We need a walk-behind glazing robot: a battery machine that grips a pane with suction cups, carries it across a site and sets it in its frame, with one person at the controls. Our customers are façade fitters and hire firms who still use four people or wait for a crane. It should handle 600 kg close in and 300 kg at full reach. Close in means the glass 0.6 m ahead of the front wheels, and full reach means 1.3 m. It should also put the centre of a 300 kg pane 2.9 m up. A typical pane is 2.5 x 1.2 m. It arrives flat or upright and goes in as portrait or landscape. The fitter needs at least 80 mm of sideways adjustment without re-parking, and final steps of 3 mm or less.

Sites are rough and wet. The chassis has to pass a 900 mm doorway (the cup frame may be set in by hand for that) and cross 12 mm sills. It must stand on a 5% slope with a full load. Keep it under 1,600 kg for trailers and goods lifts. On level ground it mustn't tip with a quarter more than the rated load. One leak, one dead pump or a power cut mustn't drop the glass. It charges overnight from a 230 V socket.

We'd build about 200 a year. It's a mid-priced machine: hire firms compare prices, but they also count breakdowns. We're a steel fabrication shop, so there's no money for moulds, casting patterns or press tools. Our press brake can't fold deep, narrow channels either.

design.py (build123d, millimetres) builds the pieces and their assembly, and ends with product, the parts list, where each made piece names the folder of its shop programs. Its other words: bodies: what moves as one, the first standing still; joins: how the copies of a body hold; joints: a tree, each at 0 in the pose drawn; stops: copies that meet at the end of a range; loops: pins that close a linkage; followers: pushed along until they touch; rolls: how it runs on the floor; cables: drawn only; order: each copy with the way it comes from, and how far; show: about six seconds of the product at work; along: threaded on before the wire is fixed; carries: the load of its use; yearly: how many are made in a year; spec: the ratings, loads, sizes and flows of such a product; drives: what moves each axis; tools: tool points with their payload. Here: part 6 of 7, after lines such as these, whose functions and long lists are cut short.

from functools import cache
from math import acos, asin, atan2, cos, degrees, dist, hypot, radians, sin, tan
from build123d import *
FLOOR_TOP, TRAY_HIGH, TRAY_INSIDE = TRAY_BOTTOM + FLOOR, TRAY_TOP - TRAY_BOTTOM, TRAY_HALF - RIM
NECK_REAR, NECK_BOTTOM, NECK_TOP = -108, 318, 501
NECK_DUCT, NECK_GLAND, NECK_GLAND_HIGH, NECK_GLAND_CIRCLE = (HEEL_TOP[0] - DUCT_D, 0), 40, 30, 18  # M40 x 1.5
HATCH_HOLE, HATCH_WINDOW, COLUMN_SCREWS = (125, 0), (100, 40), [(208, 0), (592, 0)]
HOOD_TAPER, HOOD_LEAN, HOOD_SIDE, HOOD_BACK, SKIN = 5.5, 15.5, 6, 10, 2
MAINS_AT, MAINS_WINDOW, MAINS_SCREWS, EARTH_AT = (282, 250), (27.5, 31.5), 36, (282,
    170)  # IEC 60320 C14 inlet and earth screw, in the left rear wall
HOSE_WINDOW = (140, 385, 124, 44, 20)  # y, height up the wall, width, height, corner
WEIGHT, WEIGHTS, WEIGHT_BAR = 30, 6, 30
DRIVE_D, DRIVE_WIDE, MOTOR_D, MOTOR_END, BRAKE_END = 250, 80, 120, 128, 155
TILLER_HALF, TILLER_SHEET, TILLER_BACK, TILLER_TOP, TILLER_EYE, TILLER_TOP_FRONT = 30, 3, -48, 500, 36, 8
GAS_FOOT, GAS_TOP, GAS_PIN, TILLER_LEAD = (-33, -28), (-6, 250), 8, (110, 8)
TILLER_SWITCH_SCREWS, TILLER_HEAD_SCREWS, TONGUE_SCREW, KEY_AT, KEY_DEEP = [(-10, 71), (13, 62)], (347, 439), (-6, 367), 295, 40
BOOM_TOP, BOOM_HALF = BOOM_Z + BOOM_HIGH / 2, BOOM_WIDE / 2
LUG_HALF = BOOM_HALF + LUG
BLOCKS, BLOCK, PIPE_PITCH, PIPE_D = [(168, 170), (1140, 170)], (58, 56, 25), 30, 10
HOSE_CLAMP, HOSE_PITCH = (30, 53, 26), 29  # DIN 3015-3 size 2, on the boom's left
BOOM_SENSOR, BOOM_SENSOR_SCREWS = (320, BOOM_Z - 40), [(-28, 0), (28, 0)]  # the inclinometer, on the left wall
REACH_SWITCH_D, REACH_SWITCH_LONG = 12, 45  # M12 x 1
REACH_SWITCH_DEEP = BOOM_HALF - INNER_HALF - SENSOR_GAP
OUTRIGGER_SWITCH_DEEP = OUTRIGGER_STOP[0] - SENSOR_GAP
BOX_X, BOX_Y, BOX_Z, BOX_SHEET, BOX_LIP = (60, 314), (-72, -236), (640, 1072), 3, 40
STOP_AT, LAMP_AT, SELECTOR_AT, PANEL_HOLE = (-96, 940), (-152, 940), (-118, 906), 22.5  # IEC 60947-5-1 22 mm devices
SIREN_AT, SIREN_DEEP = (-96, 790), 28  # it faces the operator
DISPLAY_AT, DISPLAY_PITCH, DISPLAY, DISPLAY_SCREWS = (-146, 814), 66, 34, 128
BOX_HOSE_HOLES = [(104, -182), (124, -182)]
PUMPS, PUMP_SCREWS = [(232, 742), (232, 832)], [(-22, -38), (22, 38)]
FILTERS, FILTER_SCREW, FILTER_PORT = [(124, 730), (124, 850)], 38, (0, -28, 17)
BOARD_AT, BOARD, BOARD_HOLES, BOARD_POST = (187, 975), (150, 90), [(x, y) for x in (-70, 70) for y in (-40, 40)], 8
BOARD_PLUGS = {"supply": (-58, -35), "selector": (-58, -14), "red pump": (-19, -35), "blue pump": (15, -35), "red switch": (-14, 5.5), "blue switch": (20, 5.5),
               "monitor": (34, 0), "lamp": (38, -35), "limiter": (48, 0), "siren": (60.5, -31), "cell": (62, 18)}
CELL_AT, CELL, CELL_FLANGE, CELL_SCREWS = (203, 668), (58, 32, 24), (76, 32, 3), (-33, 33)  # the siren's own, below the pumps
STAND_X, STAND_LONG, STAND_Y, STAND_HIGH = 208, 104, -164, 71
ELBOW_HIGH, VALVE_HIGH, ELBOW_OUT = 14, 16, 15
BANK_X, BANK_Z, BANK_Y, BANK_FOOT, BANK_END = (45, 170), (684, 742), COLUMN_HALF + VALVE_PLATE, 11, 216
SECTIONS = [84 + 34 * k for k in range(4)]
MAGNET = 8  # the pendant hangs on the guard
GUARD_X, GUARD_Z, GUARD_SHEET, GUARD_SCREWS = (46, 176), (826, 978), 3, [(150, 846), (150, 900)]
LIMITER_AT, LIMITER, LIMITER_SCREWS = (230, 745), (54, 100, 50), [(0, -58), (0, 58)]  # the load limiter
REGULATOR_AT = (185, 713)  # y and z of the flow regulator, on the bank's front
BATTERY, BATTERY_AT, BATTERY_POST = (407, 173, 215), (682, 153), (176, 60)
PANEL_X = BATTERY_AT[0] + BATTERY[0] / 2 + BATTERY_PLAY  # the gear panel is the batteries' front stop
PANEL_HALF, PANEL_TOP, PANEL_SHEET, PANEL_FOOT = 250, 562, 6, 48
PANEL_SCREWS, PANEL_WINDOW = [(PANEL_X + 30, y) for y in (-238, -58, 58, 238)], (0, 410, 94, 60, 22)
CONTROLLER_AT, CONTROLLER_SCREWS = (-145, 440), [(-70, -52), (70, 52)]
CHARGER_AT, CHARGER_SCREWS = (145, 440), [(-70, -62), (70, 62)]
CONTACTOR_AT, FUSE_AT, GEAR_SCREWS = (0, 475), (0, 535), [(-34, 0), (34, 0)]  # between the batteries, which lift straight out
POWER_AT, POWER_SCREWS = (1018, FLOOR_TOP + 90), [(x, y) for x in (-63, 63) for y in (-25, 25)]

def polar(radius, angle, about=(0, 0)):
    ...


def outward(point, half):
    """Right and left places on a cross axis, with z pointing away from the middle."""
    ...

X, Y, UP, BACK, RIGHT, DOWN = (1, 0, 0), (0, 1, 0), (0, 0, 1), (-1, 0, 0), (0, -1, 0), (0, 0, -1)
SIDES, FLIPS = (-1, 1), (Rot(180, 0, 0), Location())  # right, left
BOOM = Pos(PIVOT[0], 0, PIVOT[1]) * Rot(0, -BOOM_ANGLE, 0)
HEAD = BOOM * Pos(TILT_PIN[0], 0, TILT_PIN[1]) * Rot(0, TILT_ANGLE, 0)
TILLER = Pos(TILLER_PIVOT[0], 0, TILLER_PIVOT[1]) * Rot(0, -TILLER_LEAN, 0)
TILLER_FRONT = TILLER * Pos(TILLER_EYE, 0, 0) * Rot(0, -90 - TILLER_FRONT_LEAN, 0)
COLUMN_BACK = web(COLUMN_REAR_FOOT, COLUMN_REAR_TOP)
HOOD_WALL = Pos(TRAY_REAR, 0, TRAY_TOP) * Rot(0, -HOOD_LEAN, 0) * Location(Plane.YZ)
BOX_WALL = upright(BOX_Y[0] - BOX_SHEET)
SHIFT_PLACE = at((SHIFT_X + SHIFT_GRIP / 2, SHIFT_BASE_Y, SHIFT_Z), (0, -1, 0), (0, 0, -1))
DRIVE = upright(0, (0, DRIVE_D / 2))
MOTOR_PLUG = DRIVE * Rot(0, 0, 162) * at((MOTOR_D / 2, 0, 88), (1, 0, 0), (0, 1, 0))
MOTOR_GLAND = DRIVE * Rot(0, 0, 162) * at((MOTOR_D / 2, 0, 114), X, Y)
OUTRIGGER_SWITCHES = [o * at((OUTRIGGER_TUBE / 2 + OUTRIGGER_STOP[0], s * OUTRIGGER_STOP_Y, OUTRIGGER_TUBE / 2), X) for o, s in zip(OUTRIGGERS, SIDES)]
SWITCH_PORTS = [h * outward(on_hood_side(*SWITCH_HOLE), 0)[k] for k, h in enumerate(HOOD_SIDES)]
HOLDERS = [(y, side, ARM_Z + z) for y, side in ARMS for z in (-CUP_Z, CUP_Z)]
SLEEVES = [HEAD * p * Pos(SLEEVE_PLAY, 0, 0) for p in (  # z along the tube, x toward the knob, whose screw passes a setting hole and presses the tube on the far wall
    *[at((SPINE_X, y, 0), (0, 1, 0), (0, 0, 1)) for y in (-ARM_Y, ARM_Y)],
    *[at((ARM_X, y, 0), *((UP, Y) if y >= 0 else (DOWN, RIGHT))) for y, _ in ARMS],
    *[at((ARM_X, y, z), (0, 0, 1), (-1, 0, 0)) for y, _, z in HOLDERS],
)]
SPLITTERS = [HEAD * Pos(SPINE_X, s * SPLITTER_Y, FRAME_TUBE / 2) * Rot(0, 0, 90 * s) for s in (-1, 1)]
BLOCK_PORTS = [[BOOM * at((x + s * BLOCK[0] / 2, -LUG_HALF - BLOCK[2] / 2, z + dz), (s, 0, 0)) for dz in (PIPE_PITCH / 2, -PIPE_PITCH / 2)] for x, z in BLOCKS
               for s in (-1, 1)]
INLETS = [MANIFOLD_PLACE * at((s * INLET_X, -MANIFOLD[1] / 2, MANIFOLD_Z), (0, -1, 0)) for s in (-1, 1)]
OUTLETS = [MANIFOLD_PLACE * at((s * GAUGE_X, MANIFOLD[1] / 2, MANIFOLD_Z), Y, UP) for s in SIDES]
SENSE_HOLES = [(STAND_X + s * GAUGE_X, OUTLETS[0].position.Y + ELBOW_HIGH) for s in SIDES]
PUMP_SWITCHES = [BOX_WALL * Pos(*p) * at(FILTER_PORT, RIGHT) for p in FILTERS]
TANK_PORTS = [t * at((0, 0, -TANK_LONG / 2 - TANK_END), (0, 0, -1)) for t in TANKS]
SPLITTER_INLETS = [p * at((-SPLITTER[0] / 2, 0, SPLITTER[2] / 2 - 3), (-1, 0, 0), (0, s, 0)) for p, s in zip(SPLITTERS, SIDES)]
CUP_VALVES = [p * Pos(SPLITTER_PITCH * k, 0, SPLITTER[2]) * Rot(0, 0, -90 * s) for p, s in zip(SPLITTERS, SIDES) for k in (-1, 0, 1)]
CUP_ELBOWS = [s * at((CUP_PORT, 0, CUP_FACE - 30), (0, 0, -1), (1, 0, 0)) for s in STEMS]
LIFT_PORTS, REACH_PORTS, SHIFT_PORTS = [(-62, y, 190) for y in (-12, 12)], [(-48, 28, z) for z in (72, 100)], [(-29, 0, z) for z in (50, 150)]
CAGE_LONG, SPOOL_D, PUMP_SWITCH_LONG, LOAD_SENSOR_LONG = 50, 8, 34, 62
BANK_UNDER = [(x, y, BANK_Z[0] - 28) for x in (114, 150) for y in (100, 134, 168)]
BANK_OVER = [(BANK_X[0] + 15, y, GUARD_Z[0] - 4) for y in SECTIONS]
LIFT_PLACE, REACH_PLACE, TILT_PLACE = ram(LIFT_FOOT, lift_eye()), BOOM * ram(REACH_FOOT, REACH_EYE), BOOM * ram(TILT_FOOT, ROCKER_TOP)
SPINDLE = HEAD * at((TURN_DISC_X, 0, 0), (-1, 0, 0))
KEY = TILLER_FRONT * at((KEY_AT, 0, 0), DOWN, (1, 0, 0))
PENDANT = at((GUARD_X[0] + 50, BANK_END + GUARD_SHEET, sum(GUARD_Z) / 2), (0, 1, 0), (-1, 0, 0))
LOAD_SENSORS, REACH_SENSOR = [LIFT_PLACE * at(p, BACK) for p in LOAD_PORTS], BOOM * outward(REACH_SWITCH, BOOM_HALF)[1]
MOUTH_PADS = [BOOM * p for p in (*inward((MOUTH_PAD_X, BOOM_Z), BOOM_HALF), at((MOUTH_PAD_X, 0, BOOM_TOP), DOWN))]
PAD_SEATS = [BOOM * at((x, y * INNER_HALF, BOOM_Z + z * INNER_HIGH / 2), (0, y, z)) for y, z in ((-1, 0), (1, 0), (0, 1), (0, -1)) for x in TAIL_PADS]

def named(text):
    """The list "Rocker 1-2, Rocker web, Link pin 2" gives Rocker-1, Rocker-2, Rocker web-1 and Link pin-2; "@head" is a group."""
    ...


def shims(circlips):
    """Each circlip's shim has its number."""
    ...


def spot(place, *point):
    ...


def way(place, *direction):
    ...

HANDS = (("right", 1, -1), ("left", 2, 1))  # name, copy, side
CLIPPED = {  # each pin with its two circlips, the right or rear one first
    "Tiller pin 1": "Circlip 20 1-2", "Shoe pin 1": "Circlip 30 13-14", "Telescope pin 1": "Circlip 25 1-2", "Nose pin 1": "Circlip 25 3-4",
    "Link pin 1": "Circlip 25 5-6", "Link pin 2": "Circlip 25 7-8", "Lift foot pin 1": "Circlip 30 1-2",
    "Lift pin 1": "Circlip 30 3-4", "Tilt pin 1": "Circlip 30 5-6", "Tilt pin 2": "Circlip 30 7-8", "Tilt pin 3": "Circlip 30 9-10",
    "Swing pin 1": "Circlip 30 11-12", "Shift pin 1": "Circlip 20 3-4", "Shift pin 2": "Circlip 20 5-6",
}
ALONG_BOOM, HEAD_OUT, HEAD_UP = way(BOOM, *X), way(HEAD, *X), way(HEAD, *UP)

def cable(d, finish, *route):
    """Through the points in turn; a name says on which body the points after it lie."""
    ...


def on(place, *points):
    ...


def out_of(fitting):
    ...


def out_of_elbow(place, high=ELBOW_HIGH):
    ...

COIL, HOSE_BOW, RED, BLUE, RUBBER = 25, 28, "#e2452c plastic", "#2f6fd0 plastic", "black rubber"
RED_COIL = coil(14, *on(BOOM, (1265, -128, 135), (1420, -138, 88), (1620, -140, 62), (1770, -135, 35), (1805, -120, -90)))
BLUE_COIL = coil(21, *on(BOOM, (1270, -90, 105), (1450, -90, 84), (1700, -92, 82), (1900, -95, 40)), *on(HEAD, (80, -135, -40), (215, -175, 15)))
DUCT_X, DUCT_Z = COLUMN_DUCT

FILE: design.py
def in_column(lane, dx, dz):
    """From under the hood, up the column and out through the duct on the right."""
    return [(455, 2 * lane, 490 + dz), (400, lane, 500 + dz), (320 + dx, lane, 570), (250 + dx, lane, 730), (DUCT_X + dx + 4, 14, DUCT_Z + dz - 62),
            (DUCT_X + dx, -28, DUCT_Z + dz - 2), (DUCT_X + dx, BOX_Y[0] - 8, DUCT_Z + dz)]


def cup_hose(finish, valve, cup, *route):
    return cable(8, finish, "cup frame", *out_of_elbow(CUP_VALVES[valve - 1], VALVE_HIGH), *on(HEAD, *route), *out_of_elbow(CUP_ELBOWS[cup - 1])[::-1])


# Two vacuum circuits, red and blue: pump, check valve and filter, tank and pump switch, slide valve, gauge and monitor, pipe, coil, manifold, three cups.
# 600 kg ask for all six cups. Where one circuit alone must hold the pane with a margin of 2, as on a building site, the rating is 250 kg.
VACUUM_HOSES = [
    cable(8, RED, *out_of_elbow(OUTLETS[0]), (146, -92, 1210), (84, -92, 1244), (17, -98, 1284), "boom",
          *on(BOOM, (-88, -92, 41), (-58, -84, 122), (10, -78, 172)), *out_of(BLOCK_PORTS[0][0])[::-1]),
    cable(8, BLUE, *out_of_elbow(OUTLETS[1]), (226, -84, 1206), (160, -76, 1204), (95, -76, 1218), (31, -80, 1254), "boom",
          *on(BOOM, (-80, -80, 22), (-52, -78, 95), (12, -76, 143)), *out_of(BLOCK_PORTS[0][1])[::-1]),
    cable(8, RED, "boom", *out_of(BLOCK_PORTS[3][0]), spot(BOOM, 1232, -92, 176), *RED_COIL[:13], "inner boom", *RED_COIL[13:-1], spot(BOOM, 1860, -135, -150),
          "cup frame", *on(HEAD, (40, -20, -175), (100, 90, -130), (170, 135, -30), (260, 135, 30)), *out_of_elbow(SPLITTER_INLETS[1])[::-1]),
    cable(8, BLUE, "boom", *out_of(BLOCK_PORTS[3][1]), spot(BOOM, 1235, -78, 146), *BLUE_COIL[:13], "inner boom", *BLUE_COIL[13:91], "cup frame",
          *BLUE_COIL[91:-2], spot(HEAD, 250, -131, 30),
          *out_of_elbow(SPLITTER_INLETS[0])[::-1]),
    cup_hose(RED, 4, 2, (420, 165, 55), (452, 110, -60), (456, 10, -175), (452, -80, -150), (440, -120, -10), (440, -185, 100), (445, -325, 175),
             (468, -425, 270)),
    cup_hose(RED, 5, 3, (425, 195, 50), (442, 150, -60), (445, 20, -200), (455, -120, -295), (470, -205, -360), (476, -200, -412)),
    cup_hose(RED, 6, 6, (415, 250, 68), (440, 335, 52), (450, 430, 100), (468, 410, 220), (476, 432, 282)),
    cup_hose(BLUE, 1, 4, (412, -182, 88), (450, -200, 165), (472, -215, 240), (476, -192, 284)),
    cup_hose(BLUE, 2, 5, (425, -198, 50), (465, -130, -60), (470, -25, -175), (468, 90, -320), (470, 262, -408), (476, 420, -422)),
    cup_hose(BLUE, 3, 1, (405, -262, 68), (410, -400, 56), (440, -535, -20), (455, -560, -170), (468, -435, -320), (476, -432, -408)),
]
for finish, side, inlet, outlet, (hole_x, hole_y), sense, (x, z), (pump_x, pump_z), tank in zip(
        (RED, BLUE), SIDES, INLETS, OUTLETS, BOX_HOSE_HOLES, SENSE_HOLES, FILTERS, PUMPS, TANK_PORTS):
    wall, switch_z = BOX_Y[0] - BOX_SHEET, DISPLAY_AT[1] + side * DISPLAY_PITCH / 2
    # The red tank hose drops to the lower filter; the blue one turns back to the upper filter in a full bow, so that it can't kink
    drop = [(96, wall - 43, (DUCT_Z + z + 40) / 2), (84, wall - 41, z + 30)]
    bow = [(u, wall - 19, v) for u, v in (polar(HOSE_BOW, a, (x - 24, z + 14 + HOSE_BOW)) for a in (110, 160, 210, 250))]
    VACUUM_HOSES += [
        cable(8, finish, (pump_x - 41, wall - 74, pump_z), (pump_x - 66, wall - 74, (pump_z + z - 21) / 2), (x + 8, wall - 62, z - 21), (x, wall - 34, z - 21)),
        cable(8, finish, (x, wall - 34, z + 21), (x, wall - 62, z + 26), (hole_x, hole_y + 8, z + 80),
              *[(hole_x, hole_y, BOX_Z[1] + dz) for dz in (-40, -8, 6)], (hole_x + 12, hole_y - 16, BOX_Z[1] + 36),
              (inlet.position.X - 36, STAND_Y - 70, BOX_Z[1] + 52), (inlet.position.X - 10, STAND_Y - 66, BOX_Z[1] + 78), *out_of(inlet)[::-1]),
        cable(6, finish, spot(outlet, 4 - ELBOW_OUT, 0, ELBOW_HIGH), *[(*sense, BOX_Z[1] + dz) for dz in (40, 6, -10)], (sense[0] - 4, -125, 1030),
              (160 + 8 * side, -165, 930), (BOX_X[0] + 70, DISPLAY_AT[0] - 10, switch_z + 16), (BOX_X[0] + 37, DISPLAY_AT[0], switch_z)),
        cable(8, finish, *out_of(tank), (485, side * 100, 465), *in_column(side * 8, -10, side * 6),
              (DUCT_X - 32, -112, DUCT_Z + side * 6 + 6), (128, -112 + side * 5, DUCT_Z + 16), *(drop if finish == RED else bow),
              (x - 15, wall - 17, z + 14)),
    ]


def to_hood(port, lane):
    """From under the valve bank, through the window in the hood's back."""
    (x, y, z), window = port, HOSE_WINDOW[0] + 18 * (lane - 2.5)
    return [port, (x, y, z - 14), (x + 50, (y + window) / 2, z - 74), (300, window, 572), (380, window, 580)]


def past_battery(lane):
    """Along the hood's left wall, so that the battery lifts out."""
    z, wall = 453 + 16 * lane, PANEL_HALF + 14
    return [(424, 130 + 20 * lane, 572), (462, wall - 10, z + 30), (560, wall, z), (PANEL_X, wall, z), (POWER_AT[0] - 50, wall - 20, z - 8)]


def to_boom(port, side_y):
    x, y, z = port
    return [port, (x, y, z + 60), (x - 2, y, GUARD_Z[1] + 10), (x - 76 + (y - SECTIONS[0]) / 2, (y + side_y) / 2, 1110),
            (x - 52 + (y - SECTIONS[0]) / 3, side_y, 1245)]


def in_clamps(lane):
    """Along the boom's left, through both twin clamps."""
    return [(x + dx, LUG_HALF + HOSE_CLAMP[2] / 2, z + HOSE_PITCH * (0.5 - lane)) for x, z in BLOCKS for dx in (-50, -18, 18, 50)]


# Oil: pressure and return between power unit and valve bank, and two hoses from the bank to each cylinder.
PUMP_TOP = POWER_AT[1] + 62
OIL_HOSES = [
    *[cable(13, RUBBER, *to_hood(BANK_UNDER[3 * k], k), (465, 48 + 14 * k, 590), (560, y + 14, 540), "lift barrel", *on(LIFT_PLACE, (x, y, z + 40), (x, y, z)))
      for k, (x, y, z) in enumerate(LIFT_PORTS)],
    *[cable(13, RUBBER, *to_hood(BANK_UNDER[3 * k + 1], 2 + k), *past_battery(2 + k), (POWER_AT[0], 150, 466 + 16 * k), (POWER_AT[0], y + 25, 440),
            (POWER_AT[0], y, PUMP_TOP + 40), (POWER_AT[0], y, PUMP_TOP))
      for k, y in enumerate((-5, 25))],
    *[cable(13, RUBBER, *to_hood(BANK_UNDER[3 * k + 2], 4 + k), *past_battery(4 + k), (1070, 150 - 20 * k, 490), (1170, 40 - z / 2, 450),
            *on(SHIFT_PLACE, (x - 100, y + 18, z), (x - 40, y, z), (x, y, z)))
      for k, (x, y, z) in enumerate(SHIFT_PORTS)],
    *[cable(13, RUBBER, *to_boom(BANK_OVER[k], 82 + 15 * k), "boom", *on(BOOM, (10, 90 + 15 * k, 60), (120, 105 + 15 * k, 90)), "telescope barrel",
            *on(REACH_PLACE, (x, y + 52 + 12 * k, z - 14), (x, y + 20, z), (x, y, z)))
      for k, (x, y, z) in enumerate(REACH_PORTS)],
    *[cable(13, RUBBER, *to_boom(BANK_OVER[2 + k], 112 + 15 * k), "boom", *on(BOOM, (-10, 100, 135 - 29 * k), *in_clamps(k), (1400, 74, 172 - 20 * k)),
            "inner boom", *on(BOOM, (1500 + 45 * k, 72, 255), (1420 + 20 * k, 80, 330)), "tilt barrel",
            *on(TILT_PLACE, (-68, 92 + 8 * k, z + 50), (-73, 45, z), (-73, 25, z))) for k, z in enumerate((105, 65))],
]

# Electrics. One rail: two 12 V 120 Ah batteries in series give 24 V. Small loads return through the fuse box's negative bar; the chassis carries no current.
#   200 A fuse, main contactor (200 A): traction controller (120 A peak, 16 mm2 leads) and power unit (2000 W, 150 A relay, 25 mm2).
#   Drive motor: three phases from the controller. Its brake (30 W) and Hall sensors: the controller, through the 8-pole plug.
#   Tiller head, key switch and tiller switch: the controller's inputs, through the tiller's cable. Off the lobe, travel stops and the brake falls in.
#   16 A fuse, ahead of the contactor, so that the cups stay held; then the vacuum selector and the vacuum board. On the board each 50 W pump
#   has a fuse and a tank switch of its own. The monitor has a third fuse: the lamp is lit only while both sets of cups hold; otherwise the siren on the box's
#   rear face flashes and sounds, 100 dB(A) at the tiller and 86 at the end of the pendant's lead, from a 9 V cell through the selector's second pole
#   if the 24 V fail. So it proves itself whenever the selector is turned on with the cups free.
#   16 A fuse, key switch, stop button and the pendant's stop: the contactor's coil. A stop cuts travel, pump and valves, and the brake falls in.
#   Valve bank (eight 30 W coils, one at a time), its regulator (20 W) and the pump relay: the load limiter's outputs, behind the contactor. Its inputs are
#   the pendant's buttons and knob, the tiller's lift, lower and horn buttons, both load sensors, the boom sensor, the reach switch, the vacuum board's signal and,
#   by way of the traction controller's terminals, both outrigger switches. Until both are closed, it bars a rated load from going high.
#   Load limiter: the bore's pressure less 0.61 of the rod side's gives the lift cylinder's force, so the holding valve's pilot pressure doesn't count.
#   The boom sensor, read against the limiter's own inclinometer, gives the lever. The limit is 108% of the rated load's moment at that angle: of 600 kg,
#   telescope in, while the reach switch sees the inner boom, and of 300 kg, fully out, when it doesn't or its lead is broken. Net, 600 kg make 76 bar lowest,
#   66 level and 54 highest, and the limits there are 82, 71 and 59; for 300 kg they are 66, 58 and 46. The margin against tipping stays over 1.25.
#   A trip sounds, and bars each move that can add reach: raising, tilt, the telescope's way out and, with the boom above level, lowering, until the
#   reach switch sees the inner boom. The telescope's way in always stays; lowering is at creep. A dead sensor counts as a trip.
#   The limiter also slows and ends the lift at both ends of its range, so that no oil is trapped against an end, and the piston always weighs the load.
#   With a pane weighed and the vacuum's signal gone, it bars raising and telescoping out, and holds the others and, by the controller's slow input, travel to a creep.
#   Without power the boom comes down by the knob on its holding valve; the lift's section is open to the tank at rest.
#   Charger (18 A): across the batteries, through the 25 A fuse. Its 230 V comes through the inlet's 4 A fuse;
#   the chassis has an earth lead and screw of its own.
#   The control leads of one cable are drawn as one, and meet on the contactor's terminals
#   The pendant's 5 m lead is drawn short, as it hangs on the guard
POST_TOP = FLOOR_TOP + BATTERY[2] + 14
POST_REAR, POST_FRONT, POST_Y = BATTERY_AT[0] - BATTERY_POST[0], BATTERY_AT[0] + BATTERY_POST[0], BATTERY_AT[1] - BATTERY_POST[1]
WINDOW_Z, CONTROL_FACE = PANEL_WINDOW[1], PANEL_X + PANEL_SHEET + 48
CONTACTOR_Z, CONTACTOR_FACE, FUSE_Z = CONTACTOR_AT[1], PANEL_X - 56, FUSE_AT[1]
LIMITER_X, LIMITER_FACE, LIMITER_TOP, LIMITER_BOTTOM = LIMITER_AT[0], BANK_Y + LIMITER[2], LIMITER_AT[1] + LIMITER[1] / 2, LIMITER_AT[1] - LIMITER[1] / 2
PLUGS = {name: on(BOX_WALL * Pos(*BOARD_AT, BOARD_POST + 1.6), (*p, 0), (*p, 30)) for name, p in BOARD_PLUGS.items()}


def to_controller(lane, z):
    """From the rear of the gear panel, through its window, round to a terminal on the controller."""
    y = CONTROLLER_AT[0] + 45 - 22 * lane
    return [(PANEL_X - 30, -32 + 11 * lane, z), (PANEL_X + 40, -32 + 11 * lane, z), (CONTROL_FACE + 45 + 8 * lane, (y - 20) / 2, z + 6),
            (CONTROL_FACE + 30, y + 4, z + 12), (CONTROL_FACE, y, z + 12)]


def over_panel(lane):
    """From the contactor's terminals, over the top of the gear panel."""
    y = -44 - 8 * lane
    return [(PANEL_X - 30 - 10 * lane, -26, CONTACTOR_Z + 10), (PANEL_X - 30 - 8 * lane, y, CONTACTOR_Z + 34), (PANEL_X - 18, y, PANEL_TOP),
            (PANEL_X + 3, y - 2, PANEL_TOP + 16), (PANEL_X + 26, y - 12, PANEL_TOP)]


def under_hood(lane, z):
    """From the column, past the lift cylinder, to the gear panel."""
    return [(330, -22 + 11 * lane, z + 10), (410, -22 + 11 * lane, z + 20), (520, -56, z + 20 + 11 * lane), (650, -60, z + 11 * lane), (760, -46, z + 6 * lane)]


def to_motor(lane):
    """A loop under the weights gives the slack for a quarter turn of the fork each way; then up through the neck."""
    x, y = polar(NECK_GLAND_CIRCLE / 2, (180, 90, 270, 0)[lane], NECK_DUCT)
    loop = [(*polar(44 + 8 * lane, a, (148, -122)), z) for a, z in zip(range(215, 400, 45), (252, 257, 257, 255, 250))]
    return [*loop, (x + 3 + 4 * lane, y - 44, 245), (x + lane, y - 11, 256), *[(x, y, NECK_BOTTOM - NECK_GLAND_HIGH + dz) for dz in (-6, 2, 42, 50)],
            (x + 45, y, 415)]


LEADS = [
    cable(10, RUBBER, (POST_REAR, -POST_Y, POST_TOP), (POST_REAR, -POST_Y + 30, POST_TOP + 14), (POST_REAR, POST_Y - 30, POST_TOP + 14),
          (POST_REAR, POST_Y, POST_TOP)),
    cable(10, RED, (POST_FRONT, POST_Y, POST_TOP), (POST_FRONT, POST_Y - 8, POST_TOP + 60), (POST_FRONT + 4, 62, FUSE_Z - 20), (PANEL_X - 22, 27, FUSE_Z)),
    cable(10, RED, (PANEL_X - 22, -10, FUSE_Z - 20), (PANEL_X - 22, -10, CONTACTOR_Z + 21)),
    cable(8, RED, (CONTACTOR_FACE, -14, CONTACTOR_Z - 2), (CONTACTOR_FACE - 24, -24, CONTACTOR_Z - 26), *to_controller(0, WINDOW_Z + 18)),
    cable(8, RUBBER, (POST_FRONT, -POST_Y, POST_TOP), (POST_FRONT - 24, -POST_Y + 12, POST_TOP + 24), (POST_FRONT - 28, -36, WINDOW_Z + 16),
          *to_controller(1, WINDOW_Z + 18)),
    cable(10, RED, (CONTACTOR_FACE, 12, CONTACTOR_Z + 2), (CONTACTOR_FACE - 30, 20, CONTACTOR_Z - 22), (CONTACTOR_FACE, 22, WINDOW_Z + 16),
          (PANEL_X + 50, 22, WINDOW_Z + 16),
          (POWER_AT[0], -50, WINDOW_Z + 2), (POWER_AT[0], -112, POWER_AT[1] + 135), (POWER_AT[0], -120, POWER_AT[1] + 106)),
    cable(10, RUBBER, (POST_FRONT, -POST_Y, POST_TOP), (POST_FRONT - 14, -POST_Y + 36, POST_TOP + 6), (PANEL_X - 30, -10, WINDOW_Z - 20),
          (PANEL_X + 45, -10, WINDOW_Z - 20), (POWER_AT[0] - 30, -56, POWER_AT[1] + 110),
          (POWER_AT[0], -72, POWER_AT[1] + 62)),
    cable(8, RUBBER, (PANEL_X + PANEL_SHEET + 30, CHARGER_AT[0] - 62, CHARGER_AT[1]), (PANEL_X + 30, 48, WINDOW_Z + 14), (PANEL_X, 33, WINDOW_Z + 8),
          (PANEL_X - 26, 46, WINDOW_Z + 34), (PANEL_X - 22, 54, FUSE_Z - 46), (PANEL_X - 20, 27, FUSE_Z - 12)),
    *[cable(8, RUBBER, "fork", *on(DRIVE * Rot(0, 0, 70), (MOTOR_D / 2, 0, 80 + 10 * k), (MOTOR_D / 2 + 20, 0, 80 + 10 * k)), (66 - 3 * k, -90 - 10 * k, 240),
            "frame", *to_motor(k),
            *under_hood(k, WINDOW_Z + 10), *to_controller(k + 1, WINDOW_Z)) for k in range(3)],
    cable(7, RUBBER, "fork", *on(MOTOR_PLUG, (-23, 0, 7), (-48, 0, 4)), (0, -108, 222), (52, -122, 242), "frame", *to_motor(3), *under_hood(3, WINDOW_Z + 10),
          *to_controller(4, WINDOW_Z)),
    cable(8, RUBBER, "tiller", *on(TILLER, (TILLER_BACK + 11, 14, TILLER_HEAD_SCREWS[0] - 17), (-28, 16, 260), (-16, 14, 150)),
          *on(TILLER_FRONT, (*TILLER_LEAD, 12), (*TILLER_LEAD, -8), (*TILLER_LEAD, -20)),
          (-35, 40, 842), (-12, 105, 800), (-10, 125, 720), (10, 85, 645), "frame", (45, 22, 618),
          *on(COLUMN_BACK, (*HATCH_HOLE, 22), (*HATCH_HOLE, 4), (*HATCH_HOLE, -16)), (210, 10, 560), *under_hood(4, WINDOW_Z + 10),
          *to_controller(0, WINDOW_Z - 12)),
    cable(9, RUBBER, (PANEL_X - 34, 10, FUSE_Z), (PANEL_X - 90, 26, FUSE_Z - 2), (650, 59, 520), (520, 50, 505),
          *in_column(20, 8, 8), (DUCT_X - 4, -120, DUCT_Z + 14), (BOARD_AT[0] - 26, -138, DUCT_Z + 32), *PLUGS["supply"][::-1]),
    cable(7, RUBBER, (CONTACTOR_FACE, -14, CONTACTOR_Z + 13), (PANEL_X - 110, -30, CONTACTOR_Z + 26), (650, -59, 520), (520, -55, 505),
          *in_column(-20, 8, -8), (DUCT_X - 8, -122, DUCT_Z - 2), (150, -140, STOP_AT[1] - 16), (BOX_X[0] + 58, STOP_AT[0] - 12, STOP_AT[1]), (BOX_X[0] + 36, *STOP_AT)),
    cable(10, RUBBER, (CONTACTOR_FACE, 14, CONTACTOR_Z + 14), (PANEL_X - 115, 40, CONTACTOR_Z + 36), (710, 56, 548), (600, 59, 550),
          (470, 40, 535), (395, 24, 525), (310, 24, 600), (255, 0, 760),
          (DUCT_X + 6, -5, DUCT_Z - 45), (DUCT_X, 35, DUCT_Z - 8), (DUCT_X + 4, 75, DUCT_Z - 14), (LIMITER_X - 4, 98, 835), (LIMITER_X - 4, 94, LIMITER_TOP)),
    cable(10, RUBBER, (LIMITER_X - 10, LIMITER_FACE, 772), (LIMITER_X - 14, LIMITER_FACE + 26, 778), (192, 151, 784), (160, 152, 785)),
    cable(6, RUBBER, (LIMITER_X + 12, LIMITER_FACE, 765), (LIMITER_X + 10, LIMITER_FACE + 36, 770), (BANK_X[1] + 42, REGULATOR_AT[0] - 8, 770),
          (BANK_X[1] + 35, REGULATOR_AT[0], REGULATOR_AT[1] + 32)),
    cable(8, RUBBER, *on(PENDANT, (0, -75, MAGNET + 18), (0, -120, MAGNET + 18)), (122, 250, 690), (190, 240, 662), (LIMITER_X + 18, 195, 672),
          (LIMITER_X + 10, LIMITER_FACE + 34, 708), (LIMITER_X + 6, LIMITER_FACE, 715)),
    *[cable(5, RUBBER, "lift barrel", *on(p, (0, 0, LOAD_SENSOR_LONG), (0, 0, LOAD_SENSOR_LONG + 20)), "frame", (470, 54 + 8 * k, 430), (440, 104 + 8 * k, 545),
            (412, 112 + 8 * k, 594), (375, 104 + 8 * k, 595), (310, 100 + 8 * k, 590), (262, 88 + 10 * k, 620), *[(LIMITER_X + 14, 84 + 12 * k, LIMITER_BOTTOM - dz) for dz in (30, 0)])
      for k, p in enumerate(LOAD_SENSORS)],

    *[cable(5, RUBBER, "boom", *start, spot(BOOM, 10, 128 + 7 * k, 70), "frame", (14, 116 + 7 * k, 1245),
            (60, 76 + 7 * k, 1120), (190, 76 + 7 * k, 1020), (250, 80 + 10 * k, 930), *[(LIMITER_X + 16, 82 + 12 * k, LIMITER_TOP + dz) for dz in (45, 0)])
      for k, start in enumerate((
          on(REACH_SENSOR, (0, 0, REACH_SWITCH_LONG - REACH_SWITCH_DEEP), (0, 0, 48), (0, 10, 70), (-2, 36, 80), (-10, 95, 80)),
          on(BOOM * outward(BOOM_SENSOR, BOOM_HALF)[1], (0, 0, 16), (-6, 2, 42), (-60, 6, 78)) + on(BOOM, (190, 142, 120), (110, 142, 95))))],
    cable(5, RUBBER, *PLUGS["limiter"], (DUCT_X + 16, -132, DUCT_Z + 46), (DUCT_X + 3, -118, DUCT_Z + 8), (DUCT_X, BOX_Y[0] - 10, DUCT_Z + 1), (DUCT_X, -28, DUCT_Z + 4),
          (DUCT_X - 2, 35, DUCT_Z + 8), (DUCT_X - 4, 72, DUCT_Z + 4), *[(LIMITER_X - 18, 92, LIMITER_TOP + dz) for dz in (60, 0)]),
    cable(5, RUBBER, "fork", *on(MOTOR_GLAND, (0, 0, 16), (0, 0, 24), (20, 0, 30)), *on(MOTOR_PLUG, (46, 8, 16), (36, 0, 7), (23, 0, 7))),
    cable(6, RUBBER, (POST_FRONT, -POST_Y, POST_TOP), (POST_FRONT - 6, -POST_Y + 12, POST_TOP + 60), (POST_FRONT - 8, -62, FUSE_Z - 22), (PANEL_X - 26, -27, FUSE_Z)),
    cable(5, RED, (PANEL_X - 22, 12, FUSE_Z - 20), (PANEL_X - 22, 12, CONTACTOR_Z + 21)),
    cable(5, RUBBER, *over_panel(0), (PANEL_X + 30, CONTROLLER_AT[0] + 45, 530), (PANEL_X + 30, CONTROLLER_AT[0] + 35, CONTROLLER_AT[1] + 58)),
    cable(5, RUBBER, *over_panel(1), (CONTROL_FACE + 60, -110, 490), (POWER_AT[0] + 4, -136, POWER_AT[1] + 150), (POWER_AT[0], -134, POWER_AT[1] + 106)),
    cable(4, RUBBER, "tiller", spot(KEY, 0, 0, -KEY_DEEP),
          *on(TILLER, (-33, -4, KEY_AT + 4), (TILLER_BACK + 9, -12, TILLER_HEAD_SCREWS[0] - 17))),
    cable(4, RUBBER, "tiller", *on(TILLER, (-5, -22, 78), (-20, -21, 150), (-36, -19, 260), (TILLER_BACK + 8, -17, TILLER_HEAD_SCREWS[0] - 17))),
    cable(8, RUBBER, *on(HOOD_WALL * Pos(*MAINS_AT), (0, 4, 32), (0, 0, 62)), (560, 272, 462), (760, 268, 450), (PANEL_X, PANEL_HALF + 17, 446),
          (PANEL_X + 36, PANEL_HALF - 4, 442),
          (PANEL_X + 40, CHARGER_AT[0] + 62, CHARGER_AT[1])),
    cable(4, "#7fb52a plastic", *on(HOOD_WALL * Pos(*MAINS_AT), (0, -9, 32), (0, -20, 46), (0, -42, 36)),
          *on(HOOD_WALL * Pos(*EARTH_AT, HOOD_BACK), (0, 20, 10), (0, 6.5, 2))),
    *[cable(5, RUBBER, *PLUGS[name], (BOARD_AT[0] + 50 + 12 * k, -140, 925), (pump_x + 54 + 8 * k, -130, z + 50), (pump_x + 50, -111, z + 8), (pump_x + 30, -109, z))
      for k, (name, (pump_x, z)) in enumerate(zip(("blue pump", "red pump"), PUMPS[::-1]))],
    *[cable(4, RUBBER, *PLUGS[name], (170, -150 - 8 * k, 950), (152, -186 - 8 * k, 880), (144, -160, p.position.Z - 14), *on(Pos(p.position), (4, -34, -24), (0, -11, -24)))
      for k, (name, p) in enumerate(zip(("red switch", "blue switch"), PUMP_SWITCHES))],
    cable(5, RUBBER, *PLUGS["monitor"], (200, -160, 960), (150, -196, 905), (124, -164, 866), (BOX_X[0] + 37, DISPLAY_AT[0], 858)),
    cable(5, RUBBER, *PLUGS["lamp"], (190, -146, 950), (130, -152, LAMP_AT[1] + 2), (BOX_X[0] + 30, *LAMP_AT)),
    cable(4, RUBBER, *PLUGS["siren"], (226, -160, 926), (176, -176, 870), (138, -140, 810), (108, -108, 795), (BOX_X[0] + SIREN_DEEP, *SIREN_AT)),
    cable(4, RUBBER, *PLUGS["cell"], (262, -160, 960), (268, -198, 890), (262, -204, 790), (240, -196, 705),
          *on(BOX_WALL * Pos(*CELL_AT), (9, 2, CELL[2] + 36), (9, 0, CELL[2]))),
    *[cable(5, RUBBER, *on(switch, (0, 0, REACH_SWITCH_LONG - OUTRIGGER_SWITCH_DEEP), (0, 0, 50)),
            *[(x, s * y, z) for x, y, z in ((1104, 380, 158), (1122, 352, 190), (1104, 326, 222), (1060, 316, 234), (990, 320, 235), (958, 320, 235), (934, 310, 235))],
            *on(port, (0, 0, 8), (0, 0, -20)), *inside)
      for switch, port, s, inside in zip(OUTRIGGER_SWITCHES, SWITCH_PORTS, SIDES, (
          [(921, -240, 248), (920, -205, 295), (920, -191, 345), (920, -190, CONTROLLER_AT[1] - 58)],
          [(921, 235, 242), (920, 80, 270), (920, -90, 285), (920, -150, 325), (920, -165, CONTROLLER_AT[1] - 58)]))],
    cable(7, RUBBER, *PLUGS["selector"], (142, -128, 944), (128, -124, 912), (BOX_X[0] + 40, *SELECTOR_AT)),
]
CABLES = VACUUM_HOSES + OIL_HOSES + LEADS


# ---------------------------------------------------------------- order of assembly
# Each weldment is bored and coated before anything is fitted to it. Hoses and cables go in before the covers.
def put(names, direction, travel=300):
    return [{"put": named(names), "from": [round(v, 6) for v in direction], "travel": travel}]


def each(names, direction, travel=300):
    """One after the other."""
    return [{**put(names, direction, travel)[0], "put": [copy]} for copy in named(names)]


def both(names, travel=300):
    """The first half from the right, the second from the left."""
    these = named(names)
    half = len(these) // 2
    return [{"put": part, "from": list(direction), "travel": travel} for part, direction in ((these[:half], RIGHT), (these[half:], Y))]


def led(names, *moves):
    """Along several straight moves (direction, distance), counted from its place outward."""
    return [{"put": named(names), "path": [[round(v * far, 3) for v in direction] for direction, far in moves]}]


def off(names, places, travel=100, direction=UP):
    """Each copy along its own axis."""
    return [{"put": [copy], "from": way(place, *direction), "travel": travel} for copy, place in zip(named(names), places, strict=True)]


def group(name, first, *steps):
    return [{"group": name, "steps": [{"put": named(first)}, *[s for more in steps for s in more]]}]


def pinned(pin, travel=200):
    return put(pin, RIGHT, travel) + both(shims(CLIPPED[pin]), 100) + both(CLIPPED[pin], 100)


def clipped(circlip, *moves):
    """A shim, and then its circlip, along the same moves."""
    return led(shims(circlip), *moves) + led(circlip, *moves)


def minus(direction):
    return [-v for v in direction]


BOOM_UP, TILLER_UP = way(BOOM, *UP), way(TILLER, *UP)
CHASSIS = [
    {"put": named("Floor")},
    *put("Column cheek 1-2", UP), *put("Battery stop 1-6", UP), *put("Neck deck", BACK), *put("Heel", BACK), *put("Neck sole", DOWN), *put("Steering tube", DOWN),
    *put("Neck end", BACK), *put("Steering stop", DOWN),
    *put("Column back", BACK), *put("Column front", X), *put("Column cap", UP), *put("Pivot boss", RIGHT),
    *put("Tray back 1-2", DOWN), *put("Front beam", X), *both("Tray side 1-2"), *put("Ledge 1-2", UP, 1300), *put("Axle bracket 1-2", X),
    *put("Shift beam 1-2", UP), *put("Nose plate", X),
    *both("Outrigger lug 1-4"), *both("Outrigger stop 1-2"), *put("Box post 1-4", RIGHT), *put("Valve plate", Y),
    *both("Hood back right, Hood back left", 400), *both("Hood side 1-2"), *put("Nose crown", UP), *put("Nose bevel right, Nose bevel left", UP),
    *both("Boom bush 1-2"), *both("Axle bush 1-2"), *both("Guide bush 1-2"), *both("Wiper 1-2"), *put("Grease nipple 1-4, Neck gland", DOWN), *both("Column grommet 1-2"),
    *put("Hood trim", way(HOOD_WALL, *DOWN), 100), *off("Column screw 1-2", 2 * [COLUMN_BACK], 300),
    *put("Outrigger switch 1-2", X, 100), *off("Side bush 1-2", SWITCH_PORTS),
    *each("Mains inlet", way(HOOD_WALL, *DOWN)), *put("Inlet screw 1-2", way(HOOD_WALL, *DOWN)), *each("Earth tag, Earth screw", way(HOOD_WALL, *UP), 100),
]
RUNNING_GEAR = [
    *put("Front axle, Guide bar", RIGHT, 900), *led("Shift barrel, Shift rod", (RIGHT, 500)),
    *group("right yoke", "Axle yoke 1", put("Shift lug 1-2", UP)), *led("@right yoke", (RIGHT, 300)), *put("Axle yoke 2", Y), *both("Yoke bolt 1-2"),
    *led("Shift pin 1", (BACK, 110), (UP, 500)), *clipped("Circlip 20 3", (BACK, 30), (UP, 500)), *clipped("Circlip 20 4", (X, 30), (RIGHT, 500)),
    *led("Shift pin 2", (BACK, 110), (RIGHT, 200)), *clipped("Circlip 20 5", (BACK, 30), (RIGHT, 200)), *clipped("Circlip 20 6", (X, 30), (RIGHT, 200)),
    *both("Hub collar 1-2"),
]
STEERING = [
    *put("Lower cup", DOWN), *put("Steering cup", UP, 100),
    *group("fork", "Fork bridge", put("Steering shaft", UP), put("Fork leg", DOWN), each("Steering seal, Lower cone", UP, 400)), *put("@fork", DOWN, 450),
    *each("Steering cone, Steering nut", UP, 160),
    *put("Bellows", UP, 160),
    *group("crank", "Steering crank", put("Tiller lug 1-2", UP)), *put("@crank", UP, 100), *put("Crank pin", BACK),
    *put("Drive motor, Drive wheel", Y, 400), *put("Motor screw 1-6", RIGHT), *each("Drive brake, Brake screw 1-2", RIGHT), *off("Motor plug", [MOTOR_PLUG]),
    *off("Plug screw, Motor gland", [MOTOR_PLUG, MOTOR_GLAND]),
    *group("tiller", "Tiller shell", put("Tiller side", Y), off("Tiller front", [TILLER_FRONT], 100, DOWN), put("Tiller switch", minus(TILLER_UP)),
           put("Tiller switch screw 1-2", RIGHT), led("Gas spring tube, Gas spring rod", (way(TILLER, *X), 2.5), (TILLER_UP, 700)),
           put("Gas spring top pin", RIGHT), put("Key switch, Spare key, Hose grommet 1", way(KEY, *UP), 100),
           led("Panel nut 5", (way(KEY, *DOWN), KEY_DEEP), (TILLER_UP, 300)),
           group("tiller head", "Tiller head, Tiller cover, Belly button, Butterfly 1-2"), put("@tiller head", TILLER_UP),
           put("Tiller screw 1-2", way(TILLER, *BACK)), put("Tongue screw", RIGHT), put("Tongue nut", Y)),
    *put("@tiller", TILLER_UP, 200), *put("Tiller washer 1-2", X, 70), *pinned("Tiller pin 1"), *put("Gas spring pin", RIGHT),
]
for (hand, k, side), seats in zip(HANDS, ((1, 2), (3, 4))):
    out, rings = (0, side, 0), [f"Wheel bearing inner {n}, Wheel bearing outer {n}" for n in seats]
    RUNNING_GEAR += [
        *group(f"{hand} wheel", f"Front wheel {k}", put(rings[0], minus(out)), put(f"Hub spacer {k}", out), put(rings[1], out)), *put(f"@{hand} wheel", out),
        *each(f"Hub washer {k}, Nut M24 {k}", out),
        *group(f"{hand} castor", f"Castor top {k}, Castor fork {k}, Castor wheel {k}"),
        *group(f"{hand} outrigger", f"Outrigger arm {k}", put(f"Outrigger root {k}", X), put(f"Outrigger cap {k}", BACK), put(f"Castor plate {k}", DOWN),
               put(f"@{hand} castor", DOWN), put(f"Castor screw {4 * k - 1}-{4 * k}", DOWN),
               *[led(f"Castor screw {4 * k - n}", (DOWN, 12.5), (BACK, 100)) for n in (3, 2)]),
        *led(f"@{hand} outrigger", (BACK, 10), (out, 300)), *put(f"Hinge pin {k}, Lock pin {k}", UP),
    ]

UNDER_THE_HOOD = [
    *group("lift cylinder", "Lift barrel, Lift gland, Lift rod", off("Load sensor 1-2", LOAD_SENSORS)), *put("@lift cylinder", way(LIFT_PLACE, *UP), 600),
    *led("Lift foot pin", (RIGHT, 115), (UP, 500)),
    *clipped("Circlip 30 1", (RIGHT, 30), (UP, 500)), *clipped("Circlip 30 2", (Y, 30), (UP, 500)),
    *put("Power unit", UP, 500), *put("Power unit screw 1-4", UP, 500),
    *group("gear panel", "Gear panel", put("Panel trim", X), put("Controller, Charger", X), put("Gear screw 1-4", X), put("Contactor, Fuse box", BACK),
           put("Gear screw 5-8", BACK)),
    *put("@gear panel", UP, 500), *put("Panel screw 1-4", UP, 500),
    *put("Battery pad 1-8", UP, 600), *put("Battery 1-2", UP, 600), *put("Battery rod 1-4", UP, 600),
]
for k in (1, 2):
    UNDER_THE_HOOD += [
        *group(f"tank {k}", f"Battery clamp {k}", put(f"Tank end {2 * k - 1}-{2 * k}", UP), put(f"Tank tube {k}", UP), put(f"Hose fitting {6 + k}", BACK),
               put(f"Tank plug {k}", X)),
        *put(f"@tank {k}", UP, 400),
    ]
UNDER_THE_HOOD += put("Battery nut 1-4", UP, 400)

BALLAST = put("Weight bar 1-2", RIGHT, 500)
for k in range(1, 2 * WEIGHTS + 1):
    BALLAST += [*group(f"weight {k}", f"Counterweight {k}", put(f"Weight handle {k}", UP)), *put(f"@weight {k}", RIGHT if k <= WEIGHTS else Y)]
BALLAST += [*both("Weight cap 1-4"), *both("Weight screw 1-4")]

ARM = [
    *group("inner boom", "Inner tube", put("Inner cap", ALONG_BOOM), both("Goose neck 1-2"), put("Goose neck tie", minus(BOOM_UP)),
           off("Tail shim 1-8", PAD_SEATS), off("Tail pad 1-8", PAD_SEATS)),
    *group("boom", "Boom tube", put("Boom tail", minus(ALONG_BOOM)), both("Boom tail side 1-2"), both("Boom cheek 1-2"), both("Lift lug 1-2"),
           both("Collar right, Collar left"), put("Collar top", BOOM_UP),
           put("@inner boom", ALONG_BOOM, 1100),
           *[led(f"{name} {k}", (ALONG_BOOM, 60), (way(p, *DOWN), 200 if k < 3 else 300)) for k, p in enumerate(MOUTH_PADS, 1)
             for name in ("Mouth shim", "Mouth pad")],
           both("Side pad screw 1-2"), put("Top pad screw", BOOM_UP, 30), put("Mouth shoe", minus(BOOM_UP)), pinned("Shoe pin 1"), put("Shoe screw", Y),
           put("Telescope barrel, Telescope rod", minus(BOOM_UP)), pinned("Telescope pin 1"), pinned("Nose pin 1"),
           group("pipes", "Pipe block 1", put("Pipe fitting 1-2", ALONG_BOOM), put("Hose fitting 1-2", minus(ALONG_BOOM)), put("Vacuum pipe 1-2", ALONG_BOOM),
                 group("front block", "Pipe block 2", put("Pipe fitting 3-4", minus(ALONG_BOOM)), put("Hose fitting 3-4", ALONG_BOOM)),
                 put("@front block", ALONG_BOOM)),
           put("@pipes", RIGHT), put("Hose clamp 1-2, Reach switch, Boom sensor", Y), both("Block screw 1-4"), put("Boom sensor screw 1-2", Y)),
    *put("@boom", UP, 400), *group("boom pin", "Boom pin", put("Pin keeper", RIGHT)), *put("@boom pin", RIGHT), *put("Keeper screw", RIGHT),
    *put("Grease nipple 5", Y), *pinned("Lift pin 1"),
    *group("rocker", "Rocker web", both("Rocker 1-2"), both("Head bush 1-2")), *put("@rocker", BOOM_UP, 400), *pinned("Tilt pin 1"),
    *group("carrier", "Carrier web", put("Lower ear", minus(HEAD_UP)), put("Carrier ear", HEAD_UP), both("Carrier side 1-2"), both("Head bush 3-4")),
    *put("@carrier", HEAD_OUT), *pinned("Tilt pin 2"),
    *group("link", "Link tie", both("Curved link 1-2"), both("Link bush 1-4")), *put("@link", BOOM_UP), *pinned("Link pin 2"),
    *group("tilt cylinder", "Tilt barrel, Tilt rod", each("Tilt valve, Tilt valve screw 1-2", way(TILT_PLACE, *BACK))), *put("@tilt cylinder", BOOM_UP),
    *put("Eye spacer 1-2", minus(ALONG_BOOM), 100), *pinned("Tilt pin 3"), *pinned("Link pin 1"),
]

CUP_FRAME = [*off("Spindle", [SPINDLE], 100, DOWN), *put("Hub sleeve", HEAD_OUT), *put("Cross sleeve 2", HEAD_OUT), *put("Weld nut 4", Y), *put("Weld nut 13", HEAD_OUT),
             *put("Spine", Y, 1100), *put("Hub pin 1-2", minus(HEAD_UP)), *put("Rotation stop", minus(HEAD_OUT))]
for k, arm, direction in ((1, 1, RIGHT), (2, 3, Y)):
    CUP_FRAME += [
        *group(f"cross sleeve {k}", f"Sleeve {k}", put(f"Cross sleeve {arm}", HEAD_OUT), put(f"Weld nut {k}", HEAD_UP), put(f"Weld nut {2 + arm}", direction),
               put(f"Weld nut {11 + arm}", HEAD_OUT)),
        *put(f"@cross sleeve {k}", direction, 400),
        *group(f"cup manifold {k}", f"Cup manifold {k}", off(f"Hose elbow {6 + k}", [SPLITTER_INLETS[k - 1]]), put(f"Cup valve {3 * k - 2}-{3 * k}", HEAD_UP),
               put(f"Spare plug {2 * k - 1}-{2 * k}", way(SPLITTERS[k - 1], *RIGHT))),
        *put(f"@cup manifold {k}", HEAD_UP),
    ]
CUP_FRAME += [*put("Cup manifold screw 1-4", minus(HEAD_UP)), *put("Cross arm 1-3", HEAD_UP, 700)]
for k, (_, side, z) in enumerate(HOLDERS, 1):
    CUP_FRAME += [
        *group(f"cup {k}", f"Cup plate {k}, Cup seal {k}", put(f"Hose elbow {k}, Cup stem {k}", minus(HEAD_OUT)), put(f"Cup spring {k}", minus(HEAD_OUT))),
        *group(f"holder {k}", f"Sleeve {2 + k}", put(f"Stem guide {k}", (0, side, 0)), put(f"Weld nut {5 + k}", minus(HEAD_OUT)), put(f"@cup {k}", HEAD_OUT),
               each(f"Cup spring {6 + k}, Stem washer {k}, Stem nut {k}", minus(HEAD_OUT))),
        *put(f"@holder {k}", HEAD_UP if z > 0 else minus(HEAD_UP)),
    ]
CUP_FRAME += [*off("Star knob 1-11", SLEEVES, 100, X), *put("Clamp knob 1-3", HEAD_OUT), *put("End screw 1-8", minus(HEAD_OUT))]
